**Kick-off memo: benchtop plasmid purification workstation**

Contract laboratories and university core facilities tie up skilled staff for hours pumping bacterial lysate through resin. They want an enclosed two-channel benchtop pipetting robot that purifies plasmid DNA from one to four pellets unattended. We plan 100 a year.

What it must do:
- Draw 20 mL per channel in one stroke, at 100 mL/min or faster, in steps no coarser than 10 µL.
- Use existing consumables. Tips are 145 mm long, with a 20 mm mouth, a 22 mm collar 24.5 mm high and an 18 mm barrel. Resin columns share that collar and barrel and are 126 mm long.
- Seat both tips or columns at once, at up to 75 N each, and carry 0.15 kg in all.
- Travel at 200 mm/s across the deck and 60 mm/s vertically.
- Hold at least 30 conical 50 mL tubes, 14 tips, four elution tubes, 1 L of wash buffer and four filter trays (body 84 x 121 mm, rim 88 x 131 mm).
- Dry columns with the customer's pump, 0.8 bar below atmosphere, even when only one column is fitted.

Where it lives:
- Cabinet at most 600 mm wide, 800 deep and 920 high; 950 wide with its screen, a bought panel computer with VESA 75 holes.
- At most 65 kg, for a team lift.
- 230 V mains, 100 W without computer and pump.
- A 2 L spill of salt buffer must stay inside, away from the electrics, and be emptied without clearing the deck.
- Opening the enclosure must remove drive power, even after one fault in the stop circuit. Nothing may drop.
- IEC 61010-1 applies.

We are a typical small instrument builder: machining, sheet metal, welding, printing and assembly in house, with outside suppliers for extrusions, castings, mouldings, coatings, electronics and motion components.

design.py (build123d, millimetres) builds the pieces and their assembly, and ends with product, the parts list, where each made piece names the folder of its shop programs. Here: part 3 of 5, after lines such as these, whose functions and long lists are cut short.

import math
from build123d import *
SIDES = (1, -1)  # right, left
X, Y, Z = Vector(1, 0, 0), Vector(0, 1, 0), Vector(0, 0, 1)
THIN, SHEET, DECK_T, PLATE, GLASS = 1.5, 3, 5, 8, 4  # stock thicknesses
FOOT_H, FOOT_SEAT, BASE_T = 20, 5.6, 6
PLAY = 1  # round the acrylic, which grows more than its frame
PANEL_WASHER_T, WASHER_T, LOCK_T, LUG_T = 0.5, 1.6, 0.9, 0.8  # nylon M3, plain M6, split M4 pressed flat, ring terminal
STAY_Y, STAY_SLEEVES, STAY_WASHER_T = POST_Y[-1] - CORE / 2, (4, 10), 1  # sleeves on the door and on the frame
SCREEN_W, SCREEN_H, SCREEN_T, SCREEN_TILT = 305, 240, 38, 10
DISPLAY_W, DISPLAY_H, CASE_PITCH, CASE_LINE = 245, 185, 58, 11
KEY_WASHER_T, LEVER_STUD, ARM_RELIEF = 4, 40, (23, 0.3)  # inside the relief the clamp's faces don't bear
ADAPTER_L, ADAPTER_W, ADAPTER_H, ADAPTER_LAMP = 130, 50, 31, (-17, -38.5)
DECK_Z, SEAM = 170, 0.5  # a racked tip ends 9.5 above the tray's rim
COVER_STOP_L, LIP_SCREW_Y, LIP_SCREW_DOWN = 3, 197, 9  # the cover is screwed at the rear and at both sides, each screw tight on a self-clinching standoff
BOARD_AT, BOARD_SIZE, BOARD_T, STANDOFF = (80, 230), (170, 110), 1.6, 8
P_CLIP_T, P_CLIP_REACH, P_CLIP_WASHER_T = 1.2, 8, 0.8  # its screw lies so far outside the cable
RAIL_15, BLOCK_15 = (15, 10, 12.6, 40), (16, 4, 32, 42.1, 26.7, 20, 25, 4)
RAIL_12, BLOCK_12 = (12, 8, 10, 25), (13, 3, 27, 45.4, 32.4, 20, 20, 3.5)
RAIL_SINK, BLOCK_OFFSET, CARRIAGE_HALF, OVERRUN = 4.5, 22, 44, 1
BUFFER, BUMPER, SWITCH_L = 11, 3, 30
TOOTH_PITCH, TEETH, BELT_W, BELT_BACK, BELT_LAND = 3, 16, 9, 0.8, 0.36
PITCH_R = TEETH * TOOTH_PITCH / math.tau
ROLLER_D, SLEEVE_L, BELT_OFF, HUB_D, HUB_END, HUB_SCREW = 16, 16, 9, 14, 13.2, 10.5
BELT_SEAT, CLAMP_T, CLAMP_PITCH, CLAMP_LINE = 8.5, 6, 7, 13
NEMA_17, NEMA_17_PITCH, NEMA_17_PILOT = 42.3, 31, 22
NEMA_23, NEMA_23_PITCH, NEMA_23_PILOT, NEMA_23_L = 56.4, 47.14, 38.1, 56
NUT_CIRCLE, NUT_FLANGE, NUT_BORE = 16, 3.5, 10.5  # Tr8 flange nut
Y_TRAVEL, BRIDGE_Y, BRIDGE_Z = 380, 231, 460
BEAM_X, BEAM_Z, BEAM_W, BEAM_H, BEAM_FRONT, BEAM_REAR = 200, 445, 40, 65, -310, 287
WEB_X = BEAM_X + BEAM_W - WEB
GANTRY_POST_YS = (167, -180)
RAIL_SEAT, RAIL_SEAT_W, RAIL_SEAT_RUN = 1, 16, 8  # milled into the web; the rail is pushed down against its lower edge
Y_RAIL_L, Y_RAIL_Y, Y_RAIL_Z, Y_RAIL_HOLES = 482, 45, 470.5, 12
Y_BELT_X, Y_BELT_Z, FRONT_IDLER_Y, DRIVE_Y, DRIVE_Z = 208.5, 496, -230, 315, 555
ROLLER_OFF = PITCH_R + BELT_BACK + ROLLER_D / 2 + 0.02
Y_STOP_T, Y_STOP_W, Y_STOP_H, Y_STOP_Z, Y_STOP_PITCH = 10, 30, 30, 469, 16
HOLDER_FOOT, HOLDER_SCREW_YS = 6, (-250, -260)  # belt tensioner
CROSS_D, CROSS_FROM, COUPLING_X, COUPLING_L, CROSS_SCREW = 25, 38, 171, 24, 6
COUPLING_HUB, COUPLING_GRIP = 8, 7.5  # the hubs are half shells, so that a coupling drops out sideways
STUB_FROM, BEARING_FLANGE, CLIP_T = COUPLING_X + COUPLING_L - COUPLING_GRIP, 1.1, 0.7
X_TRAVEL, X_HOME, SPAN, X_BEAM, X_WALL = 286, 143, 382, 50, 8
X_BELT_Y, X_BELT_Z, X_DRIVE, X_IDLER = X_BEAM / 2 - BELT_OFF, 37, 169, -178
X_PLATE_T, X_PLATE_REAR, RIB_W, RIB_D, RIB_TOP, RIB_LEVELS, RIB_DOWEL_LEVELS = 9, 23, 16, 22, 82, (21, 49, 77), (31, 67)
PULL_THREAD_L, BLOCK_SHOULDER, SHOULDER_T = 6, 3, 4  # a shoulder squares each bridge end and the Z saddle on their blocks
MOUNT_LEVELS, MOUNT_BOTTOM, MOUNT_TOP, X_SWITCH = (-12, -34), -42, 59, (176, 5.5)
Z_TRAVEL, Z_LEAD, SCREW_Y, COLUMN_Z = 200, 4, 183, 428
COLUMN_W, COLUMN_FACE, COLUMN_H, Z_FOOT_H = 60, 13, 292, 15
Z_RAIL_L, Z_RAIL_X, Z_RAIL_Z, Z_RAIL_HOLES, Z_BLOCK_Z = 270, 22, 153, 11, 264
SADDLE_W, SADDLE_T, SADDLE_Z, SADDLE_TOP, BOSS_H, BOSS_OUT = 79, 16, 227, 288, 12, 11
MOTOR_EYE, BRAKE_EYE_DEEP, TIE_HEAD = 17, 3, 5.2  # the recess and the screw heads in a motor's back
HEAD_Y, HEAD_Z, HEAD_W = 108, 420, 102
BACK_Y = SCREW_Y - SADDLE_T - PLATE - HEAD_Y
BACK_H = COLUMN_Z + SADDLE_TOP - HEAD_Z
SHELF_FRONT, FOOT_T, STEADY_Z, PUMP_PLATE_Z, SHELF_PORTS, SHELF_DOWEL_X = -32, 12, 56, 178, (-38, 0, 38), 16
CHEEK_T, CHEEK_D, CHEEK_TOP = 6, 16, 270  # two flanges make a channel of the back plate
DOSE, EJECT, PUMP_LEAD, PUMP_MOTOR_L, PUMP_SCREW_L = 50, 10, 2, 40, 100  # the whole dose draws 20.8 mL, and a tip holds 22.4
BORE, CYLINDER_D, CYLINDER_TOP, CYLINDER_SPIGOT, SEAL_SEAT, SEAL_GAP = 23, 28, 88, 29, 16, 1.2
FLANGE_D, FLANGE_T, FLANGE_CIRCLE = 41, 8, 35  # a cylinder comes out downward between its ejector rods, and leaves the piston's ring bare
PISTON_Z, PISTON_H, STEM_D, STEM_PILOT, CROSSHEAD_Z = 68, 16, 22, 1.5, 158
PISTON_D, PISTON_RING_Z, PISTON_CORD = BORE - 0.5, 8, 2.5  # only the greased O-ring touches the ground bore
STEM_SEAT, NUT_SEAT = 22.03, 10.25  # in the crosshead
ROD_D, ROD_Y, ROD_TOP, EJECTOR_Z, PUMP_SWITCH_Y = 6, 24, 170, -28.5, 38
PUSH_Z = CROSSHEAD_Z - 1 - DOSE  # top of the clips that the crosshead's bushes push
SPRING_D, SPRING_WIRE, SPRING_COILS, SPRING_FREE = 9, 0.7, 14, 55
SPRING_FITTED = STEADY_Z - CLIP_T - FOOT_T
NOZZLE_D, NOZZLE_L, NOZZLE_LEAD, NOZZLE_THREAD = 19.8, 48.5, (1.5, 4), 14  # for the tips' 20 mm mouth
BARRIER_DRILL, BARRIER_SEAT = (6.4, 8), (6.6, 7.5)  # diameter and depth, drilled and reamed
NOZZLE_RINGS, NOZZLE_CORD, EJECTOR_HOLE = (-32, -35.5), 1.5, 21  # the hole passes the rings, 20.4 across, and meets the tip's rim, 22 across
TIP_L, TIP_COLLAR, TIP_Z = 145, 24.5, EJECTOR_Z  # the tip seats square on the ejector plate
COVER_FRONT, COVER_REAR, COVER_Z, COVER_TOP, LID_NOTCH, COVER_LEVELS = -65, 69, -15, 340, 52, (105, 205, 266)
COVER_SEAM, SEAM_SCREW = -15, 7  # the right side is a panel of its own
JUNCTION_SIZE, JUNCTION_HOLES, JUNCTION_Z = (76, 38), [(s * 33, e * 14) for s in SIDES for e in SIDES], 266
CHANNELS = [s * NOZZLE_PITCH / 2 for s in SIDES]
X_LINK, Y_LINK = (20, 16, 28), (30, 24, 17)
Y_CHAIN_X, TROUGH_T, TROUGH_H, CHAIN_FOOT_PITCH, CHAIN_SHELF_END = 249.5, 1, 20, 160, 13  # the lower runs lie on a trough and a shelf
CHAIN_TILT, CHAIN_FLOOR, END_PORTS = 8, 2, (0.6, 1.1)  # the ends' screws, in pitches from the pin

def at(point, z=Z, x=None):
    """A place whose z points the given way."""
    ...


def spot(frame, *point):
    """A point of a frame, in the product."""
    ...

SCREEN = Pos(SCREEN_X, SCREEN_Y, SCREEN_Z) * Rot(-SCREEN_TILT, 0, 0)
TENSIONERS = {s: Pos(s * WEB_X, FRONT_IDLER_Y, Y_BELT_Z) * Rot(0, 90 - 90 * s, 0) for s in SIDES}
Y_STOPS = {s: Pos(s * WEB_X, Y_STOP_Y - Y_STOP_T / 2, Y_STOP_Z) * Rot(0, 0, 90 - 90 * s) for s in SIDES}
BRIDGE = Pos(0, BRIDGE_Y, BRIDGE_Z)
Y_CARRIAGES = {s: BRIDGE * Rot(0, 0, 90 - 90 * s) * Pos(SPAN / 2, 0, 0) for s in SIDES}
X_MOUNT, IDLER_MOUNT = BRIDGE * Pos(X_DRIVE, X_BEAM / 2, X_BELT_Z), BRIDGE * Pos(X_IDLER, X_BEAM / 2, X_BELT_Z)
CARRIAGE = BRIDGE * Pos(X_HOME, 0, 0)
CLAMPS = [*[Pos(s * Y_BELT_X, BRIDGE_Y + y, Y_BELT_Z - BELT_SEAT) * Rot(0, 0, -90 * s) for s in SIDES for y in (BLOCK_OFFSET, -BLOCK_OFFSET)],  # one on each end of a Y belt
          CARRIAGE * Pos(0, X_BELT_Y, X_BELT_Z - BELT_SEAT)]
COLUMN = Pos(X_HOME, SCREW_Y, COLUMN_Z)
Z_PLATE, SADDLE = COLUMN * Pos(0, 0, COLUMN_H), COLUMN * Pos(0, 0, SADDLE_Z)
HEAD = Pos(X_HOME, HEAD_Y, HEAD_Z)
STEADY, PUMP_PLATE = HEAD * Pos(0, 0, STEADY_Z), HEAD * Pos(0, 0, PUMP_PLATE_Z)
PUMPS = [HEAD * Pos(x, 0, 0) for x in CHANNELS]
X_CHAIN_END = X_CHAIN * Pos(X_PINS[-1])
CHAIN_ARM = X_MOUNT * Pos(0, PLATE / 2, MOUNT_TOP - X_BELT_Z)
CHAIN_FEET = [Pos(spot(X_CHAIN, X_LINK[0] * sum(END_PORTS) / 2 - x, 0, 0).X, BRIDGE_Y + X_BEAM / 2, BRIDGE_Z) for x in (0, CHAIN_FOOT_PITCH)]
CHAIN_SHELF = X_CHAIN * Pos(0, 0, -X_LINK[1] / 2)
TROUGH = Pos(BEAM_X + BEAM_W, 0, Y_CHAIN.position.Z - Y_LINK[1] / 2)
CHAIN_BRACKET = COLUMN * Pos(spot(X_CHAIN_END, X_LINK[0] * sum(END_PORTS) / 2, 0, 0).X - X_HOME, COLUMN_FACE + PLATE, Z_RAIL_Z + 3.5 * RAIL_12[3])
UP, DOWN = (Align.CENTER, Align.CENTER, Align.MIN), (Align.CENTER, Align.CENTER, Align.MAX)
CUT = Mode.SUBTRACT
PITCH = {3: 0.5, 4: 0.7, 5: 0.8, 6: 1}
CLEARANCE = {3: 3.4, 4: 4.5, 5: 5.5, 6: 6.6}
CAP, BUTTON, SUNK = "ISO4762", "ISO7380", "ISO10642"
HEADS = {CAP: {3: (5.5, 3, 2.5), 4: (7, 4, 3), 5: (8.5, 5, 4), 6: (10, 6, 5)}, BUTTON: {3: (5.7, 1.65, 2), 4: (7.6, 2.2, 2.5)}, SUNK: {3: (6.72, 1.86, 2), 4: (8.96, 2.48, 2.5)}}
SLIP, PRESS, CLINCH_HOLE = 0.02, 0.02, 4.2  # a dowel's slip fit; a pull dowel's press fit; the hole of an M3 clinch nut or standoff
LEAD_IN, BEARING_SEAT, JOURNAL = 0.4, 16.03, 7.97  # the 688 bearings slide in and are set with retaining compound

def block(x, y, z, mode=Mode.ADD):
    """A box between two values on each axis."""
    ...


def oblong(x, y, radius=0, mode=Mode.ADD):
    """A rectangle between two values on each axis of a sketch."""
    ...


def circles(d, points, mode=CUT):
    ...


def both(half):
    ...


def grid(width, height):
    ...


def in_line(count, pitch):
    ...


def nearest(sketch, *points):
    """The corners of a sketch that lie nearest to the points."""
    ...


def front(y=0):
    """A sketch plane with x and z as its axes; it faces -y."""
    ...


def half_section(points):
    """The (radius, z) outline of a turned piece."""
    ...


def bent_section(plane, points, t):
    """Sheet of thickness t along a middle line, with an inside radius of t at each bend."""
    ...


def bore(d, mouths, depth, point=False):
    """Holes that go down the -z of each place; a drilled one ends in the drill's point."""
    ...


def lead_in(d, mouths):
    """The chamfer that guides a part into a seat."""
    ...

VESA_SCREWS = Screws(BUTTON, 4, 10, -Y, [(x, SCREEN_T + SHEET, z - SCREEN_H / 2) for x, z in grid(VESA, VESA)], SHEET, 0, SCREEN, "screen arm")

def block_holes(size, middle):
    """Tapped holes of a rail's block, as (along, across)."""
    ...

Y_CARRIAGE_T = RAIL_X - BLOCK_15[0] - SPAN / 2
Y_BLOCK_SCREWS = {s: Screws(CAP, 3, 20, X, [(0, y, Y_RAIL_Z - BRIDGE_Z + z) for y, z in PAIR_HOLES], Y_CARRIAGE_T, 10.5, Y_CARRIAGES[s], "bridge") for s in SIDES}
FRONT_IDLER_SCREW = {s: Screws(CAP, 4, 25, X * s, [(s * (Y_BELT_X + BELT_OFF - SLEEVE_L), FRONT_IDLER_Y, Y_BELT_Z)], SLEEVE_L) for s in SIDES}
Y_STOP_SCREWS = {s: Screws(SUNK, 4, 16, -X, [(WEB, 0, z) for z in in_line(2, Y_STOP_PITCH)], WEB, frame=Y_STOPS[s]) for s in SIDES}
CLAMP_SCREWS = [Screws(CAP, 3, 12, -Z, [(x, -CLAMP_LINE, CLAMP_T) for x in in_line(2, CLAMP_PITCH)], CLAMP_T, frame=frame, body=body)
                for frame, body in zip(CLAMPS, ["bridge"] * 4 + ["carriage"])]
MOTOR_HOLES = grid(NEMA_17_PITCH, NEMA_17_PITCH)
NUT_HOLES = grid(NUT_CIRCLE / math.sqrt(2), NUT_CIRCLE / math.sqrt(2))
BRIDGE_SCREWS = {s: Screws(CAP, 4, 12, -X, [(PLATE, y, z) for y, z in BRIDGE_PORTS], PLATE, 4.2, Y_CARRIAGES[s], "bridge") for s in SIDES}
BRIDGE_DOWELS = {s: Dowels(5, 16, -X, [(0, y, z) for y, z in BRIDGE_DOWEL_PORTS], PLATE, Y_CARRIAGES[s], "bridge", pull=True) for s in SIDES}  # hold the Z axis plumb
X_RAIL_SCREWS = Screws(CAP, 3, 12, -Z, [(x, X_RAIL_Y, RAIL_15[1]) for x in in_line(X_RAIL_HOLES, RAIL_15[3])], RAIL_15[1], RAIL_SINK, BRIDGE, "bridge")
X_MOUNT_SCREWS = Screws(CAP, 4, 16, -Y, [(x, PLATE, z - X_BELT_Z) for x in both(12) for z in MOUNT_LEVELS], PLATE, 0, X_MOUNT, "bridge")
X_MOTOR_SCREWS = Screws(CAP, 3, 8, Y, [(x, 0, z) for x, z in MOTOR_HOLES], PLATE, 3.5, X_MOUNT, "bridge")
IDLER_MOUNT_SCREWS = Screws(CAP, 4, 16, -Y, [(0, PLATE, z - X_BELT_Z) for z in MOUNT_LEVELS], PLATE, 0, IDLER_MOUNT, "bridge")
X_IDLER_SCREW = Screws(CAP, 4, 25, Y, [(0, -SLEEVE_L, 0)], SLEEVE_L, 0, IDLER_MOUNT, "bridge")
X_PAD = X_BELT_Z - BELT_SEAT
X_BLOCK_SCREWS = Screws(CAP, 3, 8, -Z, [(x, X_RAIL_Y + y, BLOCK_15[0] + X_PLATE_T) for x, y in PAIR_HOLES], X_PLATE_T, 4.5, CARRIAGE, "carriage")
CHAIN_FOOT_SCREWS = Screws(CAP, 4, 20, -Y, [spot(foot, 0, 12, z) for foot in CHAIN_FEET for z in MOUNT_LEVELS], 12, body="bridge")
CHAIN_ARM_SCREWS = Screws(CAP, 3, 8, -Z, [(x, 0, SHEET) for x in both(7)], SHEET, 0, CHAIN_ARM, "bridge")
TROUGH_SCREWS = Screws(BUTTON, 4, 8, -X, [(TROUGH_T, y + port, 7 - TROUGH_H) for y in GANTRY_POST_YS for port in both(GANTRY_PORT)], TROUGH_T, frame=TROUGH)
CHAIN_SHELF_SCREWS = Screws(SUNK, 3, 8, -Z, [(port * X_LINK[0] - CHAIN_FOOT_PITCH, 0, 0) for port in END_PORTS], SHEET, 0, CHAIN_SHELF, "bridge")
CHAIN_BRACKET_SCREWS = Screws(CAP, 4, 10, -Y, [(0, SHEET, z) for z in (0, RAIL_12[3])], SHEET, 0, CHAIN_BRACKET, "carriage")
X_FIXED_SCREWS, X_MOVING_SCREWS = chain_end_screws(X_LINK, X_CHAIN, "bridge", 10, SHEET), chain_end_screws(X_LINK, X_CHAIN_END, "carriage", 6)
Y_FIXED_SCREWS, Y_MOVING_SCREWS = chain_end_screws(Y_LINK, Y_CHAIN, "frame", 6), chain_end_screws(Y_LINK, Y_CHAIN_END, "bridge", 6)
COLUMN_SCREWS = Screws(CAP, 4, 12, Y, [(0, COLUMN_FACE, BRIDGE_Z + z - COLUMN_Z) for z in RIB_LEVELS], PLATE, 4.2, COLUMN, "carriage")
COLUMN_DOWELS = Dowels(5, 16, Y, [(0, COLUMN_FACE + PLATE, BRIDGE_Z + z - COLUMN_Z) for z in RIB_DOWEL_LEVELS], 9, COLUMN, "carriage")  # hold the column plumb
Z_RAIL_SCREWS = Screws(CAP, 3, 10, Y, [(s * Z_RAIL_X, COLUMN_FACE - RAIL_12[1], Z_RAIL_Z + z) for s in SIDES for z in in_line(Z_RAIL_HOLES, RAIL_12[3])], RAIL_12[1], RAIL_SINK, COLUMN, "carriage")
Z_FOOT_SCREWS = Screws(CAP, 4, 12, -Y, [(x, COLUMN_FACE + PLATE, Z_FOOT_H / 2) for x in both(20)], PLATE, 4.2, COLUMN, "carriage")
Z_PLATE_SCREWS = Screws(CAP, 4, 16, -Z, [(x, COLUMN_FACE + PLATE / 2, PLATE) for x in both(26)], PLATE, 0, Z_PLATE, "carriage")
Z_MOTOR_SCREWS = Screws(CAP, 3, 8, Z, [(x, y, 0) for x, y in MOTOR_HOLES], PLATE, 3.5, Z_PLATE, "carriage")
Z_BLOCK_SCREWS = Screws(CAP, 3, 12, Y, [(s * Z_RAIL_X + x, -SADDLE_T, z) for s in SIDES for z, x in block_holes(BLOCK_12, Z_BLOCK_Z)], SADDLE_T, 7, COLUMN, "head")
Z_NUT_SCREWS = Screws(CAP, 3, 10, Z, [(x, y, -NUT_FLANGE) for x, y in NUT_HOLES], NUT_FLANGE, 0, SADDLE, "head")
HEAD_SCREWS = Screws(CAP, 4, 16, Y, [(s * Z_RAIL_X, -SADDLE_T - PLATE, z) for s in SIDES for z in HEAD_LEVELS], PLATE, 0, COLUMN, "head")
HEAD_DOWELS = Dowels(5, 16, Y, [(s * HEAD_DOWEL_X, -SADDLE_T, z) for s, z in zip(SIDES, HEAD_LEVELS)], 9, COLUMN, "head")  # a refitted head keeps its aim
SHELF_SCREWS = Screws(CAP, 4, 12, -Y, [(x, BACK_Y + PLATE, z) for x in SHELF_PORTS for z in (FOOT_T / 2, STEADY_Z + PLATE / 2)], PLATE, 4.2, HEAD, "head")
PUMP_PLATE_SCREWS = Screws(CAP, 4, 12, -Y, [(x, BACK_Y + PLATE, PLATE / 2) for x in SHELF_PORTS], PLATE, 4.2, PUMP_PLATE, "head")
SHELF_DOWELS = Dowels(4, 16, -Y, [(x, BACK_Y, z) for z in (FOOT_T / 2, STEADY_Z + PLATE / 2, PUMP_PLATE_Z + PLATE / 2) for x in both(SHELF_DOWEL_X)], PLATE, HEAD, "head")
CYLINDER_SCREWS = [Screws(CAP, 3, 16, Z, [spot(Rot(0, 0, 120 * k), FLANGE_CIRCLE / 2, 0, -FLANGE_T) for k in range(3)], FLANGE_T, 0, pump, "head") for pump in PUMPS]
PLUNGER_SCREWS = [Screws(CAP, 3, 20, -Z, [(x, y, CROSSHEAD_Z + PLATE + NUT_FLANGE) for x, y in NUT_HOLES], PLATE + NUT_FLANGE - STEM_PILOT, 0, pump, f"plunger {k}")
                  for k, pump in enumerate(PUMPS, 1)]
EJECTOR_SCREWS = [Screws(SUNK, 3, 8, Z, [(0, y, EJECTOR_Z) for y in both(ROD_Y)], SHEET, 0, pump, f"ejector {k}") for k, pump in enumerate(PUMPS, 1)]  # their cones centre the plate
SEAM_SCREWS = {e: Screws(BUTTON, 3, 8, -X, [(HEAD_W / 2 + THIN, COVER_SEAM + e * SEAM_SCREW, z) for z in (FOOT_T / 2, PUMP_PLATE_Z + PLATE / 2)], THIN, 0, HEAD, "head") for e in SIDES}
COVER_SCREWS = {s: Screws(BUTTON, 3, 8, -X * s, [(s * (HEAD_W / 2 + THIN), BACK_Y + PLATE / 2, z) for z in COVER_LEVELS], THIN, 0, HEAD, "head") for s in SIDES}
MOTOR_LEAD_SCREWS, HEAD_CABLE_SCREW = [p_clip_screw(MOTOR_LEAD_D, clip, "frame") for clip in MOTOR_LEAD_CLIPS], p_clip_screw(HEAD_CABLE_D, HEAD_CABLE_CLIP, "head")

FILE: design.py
def make_belt_tensioner():
    boss, slot = Y_BELT_X + BELT_OFF - WEB_X, sum(HOLDER_SCREW_YS) / 2 - FRONT_IDLER_Y
    with BuildPart() as tensioner:
        block((-HOLDER_FOOT, 0), (slot - 17, 10), both(9))
        block((boss, 0), both(10), both(9))
        with BuildSketch(Plane.YZ), Locations((slot, 0)):
            SlotCenterToCenter(16, CLEARANCE[4])
        extrude(amount=-HOLDER_FOOT, mode=CUT)
        FRONT_IDLER_SCREW[1].tap(TENSIONERS[1], -boss)
    return tensioner.part


def make_y_stop():
    with BuildPart() as stop:
        block((-Y_STOP_W, 0), both(Y_STOP_T / 2), both(Y_STOP_H / 2))
        Y_STOP_SCREWS[1].tap(Y_STOPS[1])
    return stop.part


def make_y_carriage():
    top = Y_BELT_Z - BELT_SEAT - BRIDGE_Z
    with BuildPart() as carriage:
        with BuildSketch(Plane.YZ):
            shoulder, bottom, narrow = Y_RAIL_Z - BRIDGE_Z - BLOCK_15[2] / 2, -X_BEAM - 3, X_BEAM / 2 + 3
            Polygon((-narrow, bottom), (narrow, bottom), (CARRIAGE_HALF, shoulder), (CARRIAGE_HALF, top), (-CARRIAGE_HALF, top), (-CARRIAGE_HALF, shoulder), align=None)
        extrude(amount=PLATE)
        block((0, Y_CARRIAGE_T), both(CARRIAGE_HALF), (shoulder, top))
        edge = shoulder + BLOCK_15[2]  # the bridge's weight holds this shoulder down on both blocks
        block((Y_CARRIAGE_T - SHOULDER_T, Y_CARRIAGE_T + BLOCK_SHOULDER), both(CARRIAGE_HALF), (edge, edge + SHOULDER_T))
        for screws in (Y_BLOCK_SCREWS, BRIDGE_SCREWS):
            screws[1].clear(Y_CARRIAGES[1])
        BRIDGE_DOWELS[1].clear(Y_CARRIAGES[1], PLATE)
        for screws in CLAMP_SCREWS[:2]:
            screws.tap(Y_CARRIAGES[1])
    return carriage.part


CLAMP_SIZE = (both(14), (-CLAMP_LINE - 4, BELT_W / 2 + 0.5))

def make_belt_clamp():
    band = BELT_SEAT - PITCH_R + BELT_LAND + 0.03
    with BuildPart() as clamp:
        block(*CLAMP_SIZE, (0, CLAMP_T))
        block(CLAMP_SIZE[0], both(CLAMP_SIZE[1][1]), (0, round(band, 2)), CUT)
        with BuildSketch(), Locations((0, 1)), GridLocations(TOOTH_PITCH, 0, 9, 1):  # gaps for the belt's teeth
            SlotCenterToCenter(BELT_W + 1, 2, rotation=90)
        extrude(amount=2.4, mode=CUT)
        CLAMP_SCREWS[-1].clear(CLAMPS[-1])
    return clamp.part


def make_chain_trough():  # on the two right posts; its outer wall keeps the chain off the side panel
    edge, (rear, near) = TROUGH_T / 2, GANTRY_POST_YS
    wall = Y_CHAIN_X + Y_LINK[2] / 2 + PLAY + edge - BEAM_X - BEAM_W
    with BuildPart() as trough:
        extrude(bent_section(front(near - BEAM_W / 2), [(edge, -TROUGH_H), (edge, -edge), (wall, -edge), (wall, TROUGH_H)], TROUGH_T), amount=rear - near + BEAM_W, dir=Y)
        TROUGH_SCREWS.clear(TROUGH)
        Y_FIXED_SCREWS.clinch(TROUGH, TROUGH_T)
    return trough.part


# ---------------------------------------------------------------- X axis


def make_x_beam():
    with BuildPart() as beam:
        with BuildSketch(Plane.YZ), Locations((0, -X_BEAM / 2)):
            Rectangle(X_BEAM, X_BEAM)
            Rectangle(X_BEAM - 2 * X_WALL, X_BEAM - 2 * X_WALL, mode=CUT)
        extrude(amount=SPAN / 2, both=True)
        for screws in (X_RAIL_SCREWS, X_MOUNT_SCREWS, IDLER_MOUNT_SCREWS, CHAIN_FOOT_SCREWS):
            screws.tap(BRIDGE, X_WALL)
        for s in SIDES:
            BRIDGE_SCREWS[s].tap(BRIDGE)
            BRIDGE_DOWELS[s].seat(BRIDGE)
    return beam.part


def make_x_motor_mount():
    with BuildPart() as mount:
        with BuildSketch(front()):
            oblong(both(21), (MOUNT_BOTTOM - X_BELT_Z, MOUNT_TOP - X_BELT_Z), 2)
            circles(NEMA_17_PILOT + 0.1, [(0, 0)])  # NEMA 17
            circles(8, [(X_SWITCH[0] - X_DRIVE, X_SWITCH[1] - X_BELT_Z)])  # M8 x 1, the home switch
        extrude(amount=-PLATE)
        lead_in(NEMA_17_PILOT + 0.1, [at((0, PLATE, 0), Y)])
        for screws in (X_MOUNT_SCREWS, X_MOTOR_SCREWS):
            screws.clear(X_MOUNT)
        CHAIN_ARM_SCREWS.tap(X_MOUNT)
    return mount.part


def make_x_idler_mount():
    with BuildPart() as mount:
        with BuildSketch(front()):
            oblong(both(10), (MOUNT_BOTTOM - X_BELT_Z, 10), 2)
            with Locations(*[(0, z - X_BELT_Z) for z in MOUNT_LEVELS]):  # slots to tension the belt
                SlotCenterToCenter(4, CLEARANCE[4], mode=CUT)
        extrude(amount=-PLATE)
        X_IDLER_SCREW.tap(IDLER_MOUNT, PLATE)
    return mount.part


def make_x_carriage():
    face, seat = SCREW_Y + COLUMN_FACE + PLATE - BRIDGE_Y, BLOCK_15[0]
    with BuildPart() as carriage:
        block(both(CARRIAGE_HALF), (face, X_PLATE_REAR), (seat, seat + X_PLATE_T))
        block(both(RIB_W / 2), (face, face + RIB_D), (seat, RIB_TOP))  # carries the Z column
        block(both(RIB_W / 2), (face, X_PLATE_REAR), (seat, X_PAD))  # carries the belt clamp
        X_BLOCK_SCREWS.clear(CARRIAGE)
        COLUMN_SCREWS.tap(CARRIAGE)
        COLUMN_DOWELS.seat(CARRIAGE)
        CLAMP_SCREWS[-1].tap(CARRIAGE, X_PAD - seat)
    return carriage.part


def make_chain_foot():
    seat = spot(CHAIN_FEET[0].inverse() * CHAIN_SHELF, 0, 0, -SHEET)
    top = [(y, seat.Z - (y - seat.Y) * math.tan(math.radians(CHAIN_TILT))) for y in (12, 0)]
    with BuildPart() as foot:
        with BuildSketch(Plane.YZ):
            Polygon((0, MOUNT_BOTTOM), (12, MOUNT_BOTTOM), *top, align=None)
        extrude(amount=10, both=True)
        CHAIN_FOOT_SCREWS.clear(CHAIN_FEET[0])
        X_FIXED_SCREWS.tap(CHAIN_FEET[0])
    return foot.part


def make_chain_shelf():
    middle = X_LINK[0] * sum(END_PORTS) / 2
    with BuildPart() as strip:
        with BuildSketch():
            oblong((middle - CHAIN_FOOT_PITCH - 2 * CHAIN_SHELF_END, middle + CHAIN_SHELF_END), both(X_LINK[2] / 2), 3)
        extrude(amount=-SHEET)
        for screws in (X_FIXED_SCREWS, CHAIN_SHELF_SCREWS):
            screws.clear(CHAIN_SHELF)
    return strip.part


def make_chain_arm():
    ends = [place.position for place in Y_MOVING_SCREWS.places(CHAIN_ARM)]
    with BuildPart() as arm:
        with BuildSketch():
            oblong((-13, ends[0].X + Y_LINK[2] / 2), (ends[0].Y - 5, ends[1].Y + 5), 3)
        extrude(amount=SHEET)
        CHAIN_ARM_SCREWS.clear(CHAIN_ARM)
        Y_MOVING_SCREWS.tap(CHAIN_ARM, SHEET)
    return arm.part


def make_chain_bracket():
    end = CHAIN_BRACKET.inverse() * X_CHAIN_END
    knee, tip = [spot(end, 0, y, -X_LINK[1] / 2 - SHEET / 2) for y in (-24, X_LINK[2] / 2)]
    with BuildPart() as bracket:
        extrude(bent_section(Plane.YZ, [(SHEET / 2, -9), (SHEET / 2, 45), (knee.Y, knee.Z), (tip.Y, tip.Z)], SHEET), amount=11, both=True)
        block((6.5, 11), (0, SHEET), (-9, 12), CUT)  # room for a socket on the home switch's nut
        CHAIN_BRACKET_SCREWS.clear(CHAIN_BRACKET)
        X_MOVING_SCREWS.tap(CHAIN_BRACKET, SHEET)
    return bracket.part


# ---------------------------------------------------------------- Z axis

Z_SWITCH_Z = SADDLE_Z + BOSS_H / 2


def make_z_column():
    with BuildPart() as column:
        block(both(COLUMN_W / 2), (COLUMN_FACE, COLUMN_FACE + PLATE), (0, COLUMN_H))
        block((Z_RAIL_X + RAIL_12[0] / 2, COLUMN_W / 2), (COLUMN_FACE - RAIL_SEAT, COLUMN_FACE), (Z_RAIL_Z - Z_RAIL_L / 2, COLUMN_H))  # the right rail is pushed against it
        bore(8, [at((0, COLUMN_FACE, Z_SWITCH_Z), -Y)], PLATE)  # M8 x 1, the home switch
        for screws in (COLUMN_SCREWS, Z_FOOT_SCREWS):
            screws.clear(COLUMN)
        COLUMN_DOWELS.clear(COLUMN, PLATE)
        for screws in (Z_RAIL_SCREWS, CHAIN_BRACKET_SCREWS):
            screws.tap(COLUMN, PLATE)
        Z_PLATE_SCREWS.tap(COLUMN)
    return column.part


def make_z_foot():
    with BuildPart() as foot:
        block(both(COLUMN_W / 2), (-14, COLUMN_FACE), (0, Z_FOOT_H))
        seat = [at((0, 0, Z_FOOT_H))]
        bore(BEARING_SEAT, seat, 5)
        bore(14, seat, Z_FOOT_H)
        lead_in(BEARING_SEAT, seat)
        Z_FOOT_SCREWS.tap(COLUMN)
    return foot.part


def make_z_motor_plate():
    narrow, back = LID_NOTCH / 2 - 3, COLUMN_FACE + PLATE
    with BuildPart() as plate:
        with BuildSketch() as outline:
            Polygon((-narrow, -22), (narrow, -22), (narrow, -3), (COLUMN_W / 2, 8), (COLUMN_W / 2, back), (-COLUMN_W / 2, back), (-COLUMN_W / 2, 8), (-narrow, -3), align=None)
            fillet(nearest(outline, (narrow, -3), (-narrow, -3)), 8)
            circles(NEMA_17_PILOT + 0.1, [(0, 0)])  # NEMA 17
        extrude(amount=PLATE)
        lead_in(NEMA_17_PILOT + 0.1, [at((0, 0, PLATE))])
        for screws in (Z_PLATE_SCREWS, Z_MOTOR_SCREWS):
            screws.clear(Z_PLATE)
    return plate.part


def make_z_saddle():
    height = SADDLE_TOP - SADDLE_Z
    with BuildPart() as saddle:
        block(both(SADDLE_W / 2), (-SADDLE_T, 0), (0, height))
        with BuildSketch(front()):  # room for the lead screw
            oblong(both(5.5), (BOSS_H, height + 5), 3.5)
        extrude(amount=5.5, mode=CUT)
        block(both(12), (0, BOSS_OUT), (0, BOSS_H))
        block((Z_RAIL_X + BLOCK_12[2] / 2, SADDLE_W / 2), (0, BLOCK_SHOULDER), (0, height))  # lies against the right block
        bore(NUT_BORE, [at((0, 0, 0), -Z)], BOSS_H + 4)
        Z_BLOCK_SCREWS.clear(SADDLE)
        for screws in (Z_NUT_SCREWS, HEAD_SCREWS):
            screws.tap(SADDLE)
        HEAD_DOWELS.seat(SADDLE)
    return saddle.part


# ---------------------------------------------------------------- pump head

ROD_SEATS = [(x, y) for x in CHANNELS for y in both(ROD_Y)]
PUMP_AXES = [(x, 0) for x in CHANNELS]


def make_head_back_plate():
    with BuildPart() as plate:
        with BuildSketch(front(BACK_Y)):
            oblong(both(HEAD_W / 2), (0, BACK_H))
            for z in ((FOOT_T + 12, STEADY_Z - 10), (STEADY_Z + PLATE + 12, PUMP_PLATE_Z - 12)):
                oblong(both(28), z, 9, CUT)
            circles(3, [(x, JUNCTION_Z + z) for x, z in JUNCTION_HOLES])  # M3, for the standoffs
        extrude(amount=-PLATE)
        for s in SIDES:
            block((s * (HEAD_W / 2 - CHEEK_T), s * HEAD_W / 2), (BACK_Y - CHEEK_D, BACK_Y), (0, CHEEK_TOP))
        for screws in (HEAD_SCREWS, SHELF_SCREWS, PUMP_PLATE_SCREWS):
            screws.clear(HEAD)
        for dowels in (SHELF_DOWELS, HEAD_DOWELS):
            dowels.clear(HEAD, PLATE)
        for screws in (*COVER_SCREWS.values(), HEAD_CABLE_SCREW):
            screws.tap(HEAD)
    return plate.part


def shelf(thickness, frame, patterns, holes, side):
    with BuildPart() as plate:
        with BuildSketch() as outline:
            oblong(both(HEAD_W / 2), (SHELF_FRONT, BACK_Y))
            fillet(outline.vertices().group_by(Axis.Y)[0], 6)
            for s in SIDES:  # room for the back plate's flanges
                oblong((s * (HEAD_W / 2 - CHEEK_T - 2), s * HEAD_W), (BACK_Y - CHEEK_D - 2, 2 * BACK_Y), 5.5, CUT)
            for d, points in holes:
                circles(d, points)
        extrude(amount=thickness)
        d, points = holes[0]  # the seats of the cylinders, which come from below, or of the motors
        lead_in(d, [at((x, y, thickness * (side > 0)), Z * side) for x, y in points])
        for screws in patterns:
            screws.tap(frame)
        SHELF_DOWELS.seat(frame)
    return plate.part


def make_head_foot_plate():
    with BuildPart() as plate:
        add(shelf(FOOT_T, HEAD, [SHELF_SCREWS, *SEAM_SCREWS.values()], [(CYLINDER_SPIGOT, PUMP_AXES), (ROD_D + 0.1, ROD_SEATS)], -1))
        for screws in CYLINDER_SCREWS:
            screws.tap(HEAD, FOOT_T)
    return plate.part


def make_steady_plate():
    return shelf(PLATE, STEADY, [SHELF_SCREWS], [(CYLINDER_D + 0.4, PUMP_AXES), (ROD_D + 0.1, ROD_SEATS)], -1)


def make_pump_motor_plate():  # two NEMA 17 seats and two M8 x 1 home switches
    motors = [(channel + x, y) for channel in CHANNELS for x, y in MOTOR_HOLES]
    return shelf(PLATE, PUMP_PLATE, [PUMP_PLATE_SCREWS, *SEAM_SCREWS.values()],
                 [(NEMA_17_PILOT + 0.1, PUMP_AXES), (CLEARANCE[3], motors), (8, [(x, PUMP_SWITCH_Y) for x in CHANNELS])], 1)


CYLINDER_FLOOR, SEAL_Z = PISTON_Z - DOSE - EJECT - OVERRUN, SEAL_GAP - FLANGE_T
CYLINDER_OUTSIDE = [(CYLINDER_D / 2 - 0.5, CYLINDER_TOP), (CYLINDER_D / 2, CYLINDER_TOP - 0.5), (CYLINDER_D / 2, FOOT_T), (CYLINDER_SPIGOT / 2 - 0.03, FOOT_T - 1),
                    (CYLINDER_SPIGOT / 2 - 0.03, 0), (FLANGE_D / 2, 0), (FLANGE_D / 2, -FLANGE_T)]


def make_pump_cylinder():
    r, seat = BORE / 2, SEAL_SEAT / 2
    with BuildPart() as cylinder:
        revolve(half_section([(5, SEAL_Z), (seat, SEAL_Z), (seat, -FLANGE_T), *CYLINDER_OUTSIDE[::-1], (r + 0.7, CYLINDER_TOP),
                              (r, CYLINDER_TOP - 2), (r, CYLINDER_FLOOR), (5, CYLINDER_FLOOR)]), Axis.Z)  # M10 x 1 for the nozzle
        CYLINDER_SCREWS[0].clear(PUMPS[0])
    return cylinder.part


PISTON_GROOVE, NOZZLE_GROOVE = (18.6, 3.3), (17.4, 2)  # diameter, width: O-rings 18 x 2.5 and 17 x 1.5, squeezed by 12 and 13 %


def grooves(size, levels):
    d, width = size
    for z in levels:
        revolve(half_section([(d / 2, z - width / 2), (d, z - width / 2), (d, z + width / 2), (d / 2, z + width / 2)]), Axis.Z, mode=CUT)


def make_piston():
    r, length = PISTON_D / 2, CROSSHEAD_Z + STEM_PILOT - PISTON_Z
    with BuildPart() as piston:
        revolve(half_section([(0, 0), (r - 0.5, 0), (r, 1), (r, PISTON_H), (STEM_D / 2, PISTON_H + 2), (STEM_D / 2, length), (0, length)]), Axis.Z)
        grooves(PISTON_GROOVE, [PISTON_RING_Z])
        bore(NUT_BORE, [at((0, 0, length))], length - PISTON_H, point=True)  # room for the lead screw
        PLUNGER_SCREWS[0].tap(PUMPS[0] * Pos(0, 0, PISTON_Z))
    return piston.part


def make_crosshead():
    with BuildPart() as crosshead:
        with BuildSketch() as outline:
            Polygon((-8, -ROD_Y - 8), (8, -ROD_Y - 8), (22, -6), (22, 6), (8, PUMP_SWITCH_Y + 6), (-8, PUMP_SWITCH_Y + 6), (-22, 6), (-22, -6), align=None)
            fillet(outline.vertices(), 4)
            circles(NUT_SEAT, [(0, 0)])  # reamed, to centre the lead nut
            circles(8, [(0, y) for y in both(ROD_Y)])  # reamed for the bushes
            circles(CLEARANCE[3], NUT_HOLES)
        extrude(amount=PLATE)
        bore(STEM_SEAT, [at((0, 0, 0), -Z)], STEM_PILOT)  # centres the piston
        lead_in(8, [at((0, y, 0), -Z) for y in both(ROD_Y)])
    return crosshead.part


ROD_Z = EJECTOR_Z + SHEET
CLIP_LEVELS = (STEADY_Z - CLIP_T, PUSH_Z - CLIP_T, CROSSHEAD_Z + PLATE + OVERRUN)  # over the spring; pushed to eject; stops the crosshead short of its switch


def make_ejector_rod():
    with BuildPart() as rod:
        Cylinder(ROD_D / 2, ROD_TOP - ROD_Z, align=UP)
        chamfer(rod.edges().sort_by(Axis.Z)[-1], 0.5)
        grooves((5, CLIP_T + 0.1), [z - ROD_Z + CLIP_T / 2 for z in CLIP_LEVELS])  # DIN 6799
        EJECTOR_SCREWS[0].tap(PUMPS[0] * Pos(0, ROD_Y, ROD_Z))
    return rod.part


def make_ejector_spring():
    with BuildPart() as spring:
        Cylinder(SPRING_D / 2, SPRING_FITTED, align=UP)
        Cylinder(SPRING_D / 2 - SPRING_WIRE, SPRING_FITTED, align=UP, mode=CUT)
    return spring.part


def make_ejector_plate():
    with BuildPart() as plate:
        with BuildSketch():
            SlotOverall(2 * ROD_Y + 14, 30, rotation=90)
            circles(EJECTOR_HOLE, [(0, 0)])
        extrude(amount=SHEET)
        EJECTOR_SCREWS[0].clear(PUMPS[0] * Pos(0, 0, EJECTOR_Z))
    return plate.part


NOZZLE_TOP = NOZZLE_THREAD - FLANGE_T


def make_nozzle():
    r, air, shoulder = NOZZLE_D / 2, 2.25, -FLANGE_T
    with BuildPart() as nozzle:
        revolve(half_section([(air, -NOZZLE_L), (r - NOZZLE_LEAD[0], -NOZZLE_L), (r, NOZZLE_LEAD[1] - NOZZLE_L), (r, shoulder), (4.2, shoulder), (4.2, shoulder + 2), (5, shoulder + 2),
                              (5, NOZZLE_TOP - 0.7), (4.3, NOZZLE_TOP), (air, NOZZLE_TOP)]), Axis.Z)  # M10 x 1, with its relief
        grooves(NOZZLE_GROOVE, NOZZLE_RINGS)
        for d, deep in (BARRIER_DRILL, BARRIER_SEAT):
            bore(d, [at((0, 0, -NOZZLE_L), -Z)], deep)
        for s in SIDES:  # spanner flats, 17 across
            block((s * 8.5, s * NOZZLE_D), both(r), (shoulder - 13, shoulder - 4), CUT)
    return nozzle.part


def make_head_cover():
    edge, relief = THIN / 2, 2.5 * THIN
    x, face, top = HEAD_W / 2 + edge, COVER_FRONT + edge, COVER_TOP - edge
    with BuildPart() as cover:
        extrude(bent_section(Plane.XY.offset(COVER_Z), [(-x, COVER_REAR), (-x, face), (x, face), (x, COVER_SEAM)], THIN), amount=COVER_TOP - relief - COVER_Z, dir=Z)
        extrude(bent_section(Plane.YZ, [(face, top - 2 * relief), (face, top), (COVER_REAR, top)], THIN), amount=x + edge - relief, both=True)
        for s, rear in zip(SIDES, (COVER_SEAM, COVER_REAR)):  # behind the bends the lid lies over the sides
            block((0, s * (x + edge)), (COVER_FRONT + relief, COVER_REAR), (COVER_TOP - THIN, COVER_TOP))
            block((s * (x - edge), s * (x + edge)), (COVER_FRONT + relief, rear), (COVER_Z, COVER_TOP - THIN - SEAM))
        with BuildSketch(Plane.XY.offset(COVER_TOP)):  # room for the Z motor
            oblong(both(LID_NOTCH / 2), (BACK_Y, COVER_REAR + 5), 2)
        extrude(amount=-THIN, mode=CUT)
        for screws in (COVER_SCREWS[-1], SEAM_SCREWS[-1]):
            screws.clear(HEAD)
    return cover.part


def make_head_side_panel():
    with BuildPart() as panel:
        with BuildSketch(Plane.YZ.offset(HEAD_W / 2)):
            oblong((COVER_SEAM + SEAM, COVER_REAR), (COVER_Z, COVER_TOP - THIN - SEAM), 1)
        extrude(amount=THIN)
        for screws in (COVER_SCREWS[1], SEAM_SCREWS[1]):
            screws.clear(HEAD)
    return panel.part


# ---------------------------------------------------------------- bought parts


def hexagon(across, z, mode=Mode.ADD):
    """A hexagon between two heights, with its flats facing y."""
    with BuildSketch(Plane.XY.offset(z[0])) as section:
        RegularPolygon(across / 2, 6, major_radius=False)
    extrude(section.sketch, amount=z[1] - z[0], mode=mode)


def rounds(*steps, mode=Mode.ADD):
    """Cylinders on the z axis, each as (diameter, from, to)."""
    for d, low, high in steps:
        with Locations((0, 0, low)):
            Cylinder(d / 2, high - low, align=UP, mode=mode)


def ring(outside, inside, z):
    with BuildPart() as part:
        rounds((outside, *z))
        rounds((inside, *z), mode=CUT)
    return part.part


def make_screw(head, d, length):
    across, high, key = HEADS[head][d]
    r, tip = d / 2, 0.6 * PITCH[d]
    top = {CAP: [(r, 0), (across / 2, 0), (across / 2, high - 0.1 * d), (across / 2 - 0.1 * d, high), (0, high)],
           BUTTON: [(r, 0), (across / 2, 0), (across / 2, 0.15 * high), (0.45 * across, 0.4 * high), (0.65 * key, high), (0, high)],
           SUNK: [(r, -high), (across / 2, 0), (0, 0)]}[head]
    with BuildPart() as screw:
        revolve(half_section([(0, -length), (r - tip, -length), (r, tip - length), *top]), Axis.Z)
        hexagon(key, (top[-1][1] - 0.55 * high, top[-1][1]), CUT)
    return screw.part


def make_set_screw(d, length):
    with BuildPart() as screw:
        Cylinder(d / 2, length, align=DOWN)
        chamfer(screw.edges().sort_by(Axis.Z)[0], 0.12 * d)
        hexagon(d / 2, (-0.4 * d, 0), CUT)
    return screw.part


def make_nut(d, across, high):
    with BuildPart() as nut:
        hexagon(across, (0, high))
        rounds((d, 0, high), mode=CUT)
    return nut.part


def make_lock_nut():
    with BuildPart() as nut:
        hexagon(7, (0, 3.2))
        with Locations((0, 0, 3.2)):
            Cone(3.3, 2.8, 1.8, align=UP)
        rounds((4, 0, 5), mode=CUT)
    return nut.part


def make_washer():
    return ring(12, 6.4, (0, WASHER_T))


def make_panel_washer():
    return ring(7, 3.2, (0, PANEL_WASHER_T))


def make_p_clip_washer():
    return ring(9, 4.3, (0, P_CLIP_WASHER_T))


def make_stay_washer():
    return ring(12, 4.3, (0, STAY_WASHER_T))


def make_stay_sleeve(length):
    return ring(8, 4.3, (0, length))


def make_p_clip(d):
    """The cable runs along y over the origin, and the screw is at +x."""
    middle, screw = d / 2 + P_CLIP_T, d / 2 + P_CLIP_REACH
    with BuildPart() as clip:
        with BuildSketch(front()):
            oblong((0, screw + 5), (0, 2 * P_CLIP_T))
            circles(2 * middle, [(0, middle)], Mode.ADD)
            circles(d, [(0, middle)])
        extrude(amount=5, both=True)
        bore(4.4, [at((screw, 0, 2 * P_CLIP_T))], 2 * P_CLIP_T)
    return clip.part


def make_lock_washer():
    with BuildPart() as washer:
        add(ring(7.6, 4.1, (-LOCK_T, 0)))
        block((0, 4), both(0.15), (-LOCK_T, 0), CUT)
    return washer.part


def make_pin(d, z):
    with BuildPart() as pin:
        rounds((d, *z))
    return pin.part


def make_dowel(d, length, pull=False):
    with BuildPart() as pin:
        Cylinder(d / 2, length, align=UP)
        chamfer(pin.edges().filter_by(GeomType.CIRCLE), d / 10)
        if pull:  # M3
            bore(3, [at((0, 0, length))], PULL_THREAD_L, point=True)
    return pin.part


def make_clinch_nut():
    with BuildPart() as nut:
        rounds((6.3, 0, 1.5), (CLINCH_HOLE, -0.9, 0))
        rounds((3, -0.9, 1.5), mode=CUT)
    return nut.part


def make_clinch_standoff():
    return ring(CLINCH_HOLE, 3, (0, COVER_STOP_L))


def make_circlip(groove, outside):
    with BuildPart() as clip:
        with BuildSketch():
            Circle(outside / 2)
            Circle(groove / 2, mode=CUT)
            Polygon((0, -0.42 * groove), (outside, -0.42 * groove), (outside, 0.42 * groove), (0, 0.42 * groove), align=None, mode=CUT)
        extrude(amount=CLIP_T)
    return clip.part


def make_o_ring(inside, cord):
    with BuildPart() as seal:
        Torus((inside + cord) / 2, cord / 2)
    return seal.part


def make_buffer(high):
    with BuildPart() as buffer:
        Cone(4.2, 5, high, align=DOWN)
    return buffer.part


def make_rubber_foot():
    with BuildPart() as foot:
        revolve(half_section([(3.2, 0), (3.2, -FOOT_SEAT), (6.5, -FOOT_SEAT), (6.5, -FOOT_H), (16, -FOOT_H), (19, 0)]), Axis.Z)
    return foot.part


def make_flanged_bush():
    with BuildPart() as bush:
        rounds((12, 0, 1), (8, -7, 0))
        rounds((6.04, -7, 1), mode=CUT)
    return bush.part


def make_standoff():
    with BuildPart() as standoff:
        hexagon(5.5, (0, STANDOFF))
        rounds((3, -6, 0))
        rounds((3, STANDOFF - 6, STANDOFF), mode=CUT)
    return standoff.part


def make_inner_ring():
    return ring(10.6, 8, (0, 5))


def make_outer_ring():
    return ring(16, 11, (0, 5))


def make_flanged_inner_ring():
    return ring(10.6, 8, (BEARING_FLANGE - 5, BEARING_FLANGE))


def make_flanged_outer_ring():
    with BuildPart() as outer:
        rounds((18, 0, BEARING_FLANGE), (16, BEARING_FLANGE - 5, 0))
        rounds((12.4, -5, 5), mode=CUT)
    return outer.part


def rail_section(size, play=0):
    half, high, waist = size[0] / 2 + play, size[1] + play, size[2] / 2 + play
    side = [(half, 0), (half, 0.55 * high), (waist, 0.65 * high), (waist, 0.75 * high), (half, 0.85 * high), (half, high)]
    with BuildSketch(Plane.YZ) as section:
        Polygon(*side, *[(-y, z) for y, z in side[::-1]], align=None)
    return section.sketch


def make_rail(size, length, holes):
    mouths = [at((x, 0, size[1])) for x in in_line(holes, size[3])]
    with BuildPart() as rail:
        extrude(rail_section(size), amount=length / 2, both=True)
        bore(3.5, mouths, size[1])
        bore(6, mouths, RAIL_SINK)
    return rail.part


def make_rail_block(rail, size):
    high, gap, width, length, steel = size[:5]
    with BuildPart() as slider:
        block(both(steel / 2), both(width / 2), (gap, high))
        block(both(length / 2), both(width / 2 - 0.4), (gap, high - 0.4))  # end caps with wipers
        extrude(rail_section(rail, 0.04), amount=length, both=True, mode=CUT)
        bore(3, [at((x, y, high)) for x, y in block_holes(size, 0)], size[7])
    return slider.part


def motor_section(side, corner):
    with BuildSketch() as section:
        Rectangle(side, side)
        if side == NEMA_23:  # room for the screws behind the flange
            circles(9.6, grid(NEMA_23_PITCH, NEMA_23_PITCH))
            with Locations(*grid(side, side)):
                Rectangle(side - NEMA_23_PITCH + 6, side - NEMA_23_PITCH + 6, mode=CUT)
        else:
            chamfer(section.vertices(), corner)
    return section.sketch


def make_motor_caps(length, brake=0):
    """NEMA 17: the flange lies on z = 0 and the body below it."""
    with BuildPart() as caps:
        for low, high in ((-8, 0), (-length - brake, 9 - length)):
            extrude(Pos(0, 0, low) * motor_section(NEMA_17, 4.5), amount=high - low)
        rounds((12, -length, 0), (NEMA_17_PILOT, 0, 2))
        block(both(8), (-NEMA_17 / 2 - 6, 0), (-length - brake, 8 - length - brake))  # socket of the lead
        rounds((8.2, 2 - length, 2), mode=CUT)
        back = [at((0, 0, -length - brake), -Z)]
        bore(MOTOR_EYE, back, BRAKE_EYE_DEEP if brake else 1)
        if brake:  # the shaft's end shows in the brake's hub
            rounds((8, 0.5 - length - brake, -length))
        corners = [at((x, y, -length - brake), -Z) for x, y in MOTOR_HOLES]
        bore(TIE_HEAD + 0.6, corners, 2.5)  # four tie screws, sunk in the back
        with Locations(*corners), Locations((0, 0, -0.3)):
            Cylinder(TIE_HEAD / 2, 2.5, align=DOWN)
        with Locations(*corners):
            for across in ((3, 0.7), (0.7, 3)):
                Box(*across, 1.6, align=DOWN, mode=CUT)
        bore(3, [at((x, y, 0)) for x, y in MOTOR_HOLES], 4.5)
    return caps.part


def make_stator(length):
    with BuildPart() as stator:
        extrude(Pos(0, 0, 9 - length) * motor_section(NEMA_17 - 0.3, 6), amount=length - 17)
        rounds((12, -length, 0), mode=CUT)
    return stator.part


def make_x_motor_shaft():
    with BuildPart() as shaft:
        rounds((8.1, 3 - PUMP_MOTOR_L, 1.5), (5, 0, 24))
        block((2, 3), both(3), (3, 24), CUT)
    return shaft.part


def make_lead_screw(motor, length):
    return make_pin(8, (3 - motor, length))


def make_lead_nut():
    with BuildPart() as nut:
        rounds((22, 0, NUT_FLANGE), (10.2, NUT_FLANGE - 15, 0))
        rounds((8, -15, NUT_FLANGE), mode=CUT)
        bore(3.5, [at((x, y, NUT_FLANGE)) for x, y in NUT_HOLES], NUT_FLANGE)
    return nut.part


def make_y_motor_caps():
    with BuildPart() as caps:
        with BuildSketch():
            RectangleRounded(NEMA_23, NEMA_23, 4)
            circles(5.1, grid(NEMA_23_PITCH, NEMA_23_PITCH))
        extrude(amount=-5)
        extrude(Pos(0, 0, -NEMA_23_L) * motor_section(NEMA_23, 0), amount=14)
        rounds((14, -NEMA_23_L, 0), (NEMA_23_PILOT, 0, 1.6))
        rounds((8.1, -NEMA_23_L, 2), mode=CUT)
    return caps.part


def make_y_stator():
    with BuildPart() as stator:
        extrude(Pos(0, 0, -5) * motor_section(NEMA_23, 0), amount=19 - NEMA_23_L, dir=Z)
        rounds((14, -NEMA_23_L, 0), mode=CUT)
    return stator.part


def make_y_motor_shaft():
    with BuildPart() as shaft:
        rounds((8, -NEMA_23_L - 21, 21))
        for z in ((6, 21), (-NEMA_23_L - 21, -NEMA_23_L - 6)):
            block((3.5, 5), both(4), z, CUT)
    return shaft.part

def toothed_wheel():
    """Sixteen HTD 3M teeth between two flanges, with the belt's middle on z = 0."""
    with BuildPart() as wheel:
        with BuildSketch():
            Circle(PITCH_R - 0.38)
            with PolarLocations(PITCH_R - 0.7, TEETH):
                Circle(0.95, mode=CUT)
        extrude(amount=5, both=True)
        rounds((18, -6.2, -5), (18, 5, 6.2))
    return wheel.part


def make_pulley(shaft):
    with BuildPart() as pulley:
        add(toothed_wheel())
        rounds((HUB_D, 0, HUB_END))
        rounds((shaft + 0.02, -7, HUB_END), mode=CUT)
        bore(3, [at((HUB_D / 2, 0, HUB_SCREW), X)], HUB_D / 2)
    return pulley.part


def make_idler():
    with BuildPart() as idler:
        add(toothed_wheel())
        rounds((8.06, -7, 7), mode=CUT)
    return idler.part


def make_back_roller():
    return ring(ROLLER_D, 8.06, both(6.2))


def make_wheel_sleeve():
    with BuildPart() as sleeve:
        rounds((8, -BELT_OFF, 0), (8, 0, SLEEVE_L - BELT_OFF), (10, -BELT_OFF, -6.25), (10, 6.25, SLEEVE_L - BELT_OFF))
        rounds((4.2, -BELT_OFF, SLEEVE_L), mode=CUT)
    return sleeve.part


def make_x_belt():  # its teeth are left out
    with BuildPart() as belt:
        with BuildSketch(front()):
            SlotCenterToCenter(X_DRIVE - X_IDLER, 2 * (PITCH_R + BELT_BACK))
            SlotCenterToCenter(X_DRIVE - X_IDLER, 2 * (PITCH_R - BELT_LAND), mode=CUT)
        extrude(amount=BELT_W / 2, both=True)
    return belt.part


def belt_side(offset):
    """The L that the Y belt runs round, so far outside its pitch line; the corner idler is at the origin."""
    r, run, rise = PITCH_R + offset, DRIVE_Y - FRONT_IDLER_Y, DRIVE_Z - Y_BELT_Z
    with BuildSketch(Plane.YZ) as side:
        Polygon((-run - r, -r), (r, -r), (r, rise + r), (-r, rise + r), (-r, r), (-run - r, r), align=None)
        fillet(nearest(side, (-r, r)), ROLLER_OFF - r)
        fillet(nearest(side, (r, -r), (-run - r, -r), (-run - r, r), (r, rise + r), (-r, rise + r)), r - 0.005)
    return side.sketch


def make_y_belt():  # an open belt, drawn closed between its two clamps and without teeth
    with BuildPart() as belt:
        extrude(belt_side(BELT_BACK), amount=BELT_W / 2, both=True)
        extrude(belt_side(-BELT_LAND), amount=BELT_W / 2, both=True, mode=CUT)
    return belt.part


def make_coupling():
    with BuildPart() as coupling:
        rounds((CROSS_D, 0, COUPLING_L))
        rounds((CROSS_D, COUPLING_HUB, COUPLING_L - COUPLING_HUB), mode=CUT)
        block((-SEAM / 2, CROSS_D), both(CROSS_D), (0, COUPLING_L), CUT)
        rounds((CROSS_D - 6, COUPLING_HUB, COUPLING_L - COUPLING_HUB))  # the flexing middle
        rounds((8, 0, COUPLING_L), mode=CUT)
    return coupling.part


def make_coupling_cap():  # its two screws are left out
    with BuildPart() as cap:
        add(ring(CROSS_D, 8, both(COUPLING_GRIP / 2)))
        block((-CROSS_D, SEAM / 2), both(CROSS_D), both(COUPLING_HUB), CUT)
    return cap.part


CHEEK, CHAIN_PIN = 1.5, 4


def chain_cheeks(size, x, pin, inner):
    """Two cheeks from a pin to x: the inner pair carries the pins, the outer pair has their holes."""
    _, high, width = size
    for s in SIDES:
        face = width / 2 - (CHEEK + 0.1 if inner else 0)
        with BuildSketch(front(s * face)) as cheek:
            oblong((pin, x), both(high / 2))
            circles(high, [(pin, 0)], Mode.ADD)
            if not inner:
                circles(CHAIN_PIN + 0.2, [(pin, 0)])
        extrude(cheek.sketch, amount=CHEEK, dir=-Y * s)
        if inner:
            with Locations(at((pin, s * face, 0), Y * s)):
                Cylinder(CHAIN_PIN / 2, CHEEK, align=UP)


def make_chain_link(size, shelves=()):
    pitch, high, width = size
    with BuildPart() as link:
        block((high / 2 + 0.2, pitch - high / 2 - 0.2), both(width / 2), both(high / 2))
        block((0, pitch), both(width / 2 - 2 * CHEEK - 0.1), both(high / 2 - CHEEK), CUT)
        for s in SIDES:  # cross bars
            block((0.35 * pitch, 0.65 * pitch), both(width / 2 - CHEEK - 0.1), (s * high / 2, s * (high / 2 - CHEEK)))
        for z in shelves:
            block((high / 2 + 0.2, pitch - high / 2 - 0.2), both(width / 2 - CHEEK - 0.1), (z - 0.5, z + 0.5))
        chain_cheeks(size, pitch / 2, 0, False)
        chain_cheeks(size, pitch / 2, pitch, True)
    return link.part


def make_chain_end(size, inner):
    pitch, high, width = size
    with BuildPart() as end:
        block((high / 2 + 0.2, 1.4 * pitch), both(width / 2), both(high / 2))
        block((0, 2 * pitch), both(width / 2 - 2 * CHEEK - 0.1), (CHAIN_FLOOR - high / 2, high), CUT)
        chain_cheeks(size, pitch / 2, 0, inner)
        bore(3.2, [at((port * pitch, 0, 0)) for port in END_PORTS], high)
    return end.part


def make_barrel_switch():
    """M8 x 1 barrel; it senses at z = 0."""
    return make_pin(8, (-SWITCH_L, 0))


def make_pipette_tip():
    with BuildPart() as tip:
        revolve(half_section([(10, 0), (10, 2 - TIP_COLLAR), (8.2, -TIP_COLLAR), (8, 28 - TIP_L), (0.8, -TIP_L), (1.5, -TIP_L), (8.8, 27.5 - TIP_L),
                              (9, -TIP_COLLAR), (11, -TIP_COLLAR), (11, 0)]), Axis.Z)
    return tip.part


CASE_SCREW_PLACES = [Pos(x, CASE_LINE, 0) for x in in_line(5, CASE_PITCH)]


def make_computer():
    with BuildPart() as case:
        block(both(SCREEN_W / 2), (0, SCREEN_T), (-SCREEN_H, 0))
        fillet(case.edges().filter_by(Axis.Y), 2)
        block(both(DISPLAY_W / 2), (0, 5), [z - SCREEN_H / 2 for z in both(DISPLAY_H / 2)], CUT)
        bore(3, CASE_SCREW_PLACES, 8)
        with Locations(*CASE_SCREW_PLACES):
            Cone(0, 3.4, 3.4, align=DOWN, mode=CUT)
        bore(4, VESA_SCREWS.places(SCREEN, SHEET), 9)
    return case.part


def make_display():
    with BuildPart() as display:
        block(both(DISPLAY_W / 2 - 1.5), (3, 5), [z - SCREEN_H / 2 for z in both(DISPLAY_H / 2 - 1.5)])
    return display.part


def make_clamping_lever():
    with BuildPart() as lever:
        for x, z, w, h in ((0, 13, 9, 9), (14, 16, 8, 7), (30, 21, 9, 6.5), (45, 25, 10, 6)):
            with BuildSketch(Plane.YZ.offset(x)), Locations((0, z)):
                Ellipse(w / 2, h / 2)
        loft()
        rounds((6, -LEVER_STUD, 0), (11, 0, 4), (14, 4, 20))
    return lever.part


LAMP_PLACE = Pos(*ADAPTER_LAMP, ADAPTER_H)


def make_adapter():
    with BuildPart() as adapter:
        Box(ADAPTER_W, ADAPTER_L, ADAPTER_H, align=UP)
        fillet(adapter.edges(), 4)
        for s, d in ((1, 16), (-1, 9)):  # mains plug and the DC lead's sleeve
            with Locations(at((0, s * ADAPTER_L / 2, ADAPTER_H / 2), Y * s)):
                Cone(d / 2, d / 3, 16, align=UP)
        bore(5, [LAMP_PLACE], 2)
    return adapter.part


def make_adapter_lamp():
    return make_pin(5, (-2, 0.5))
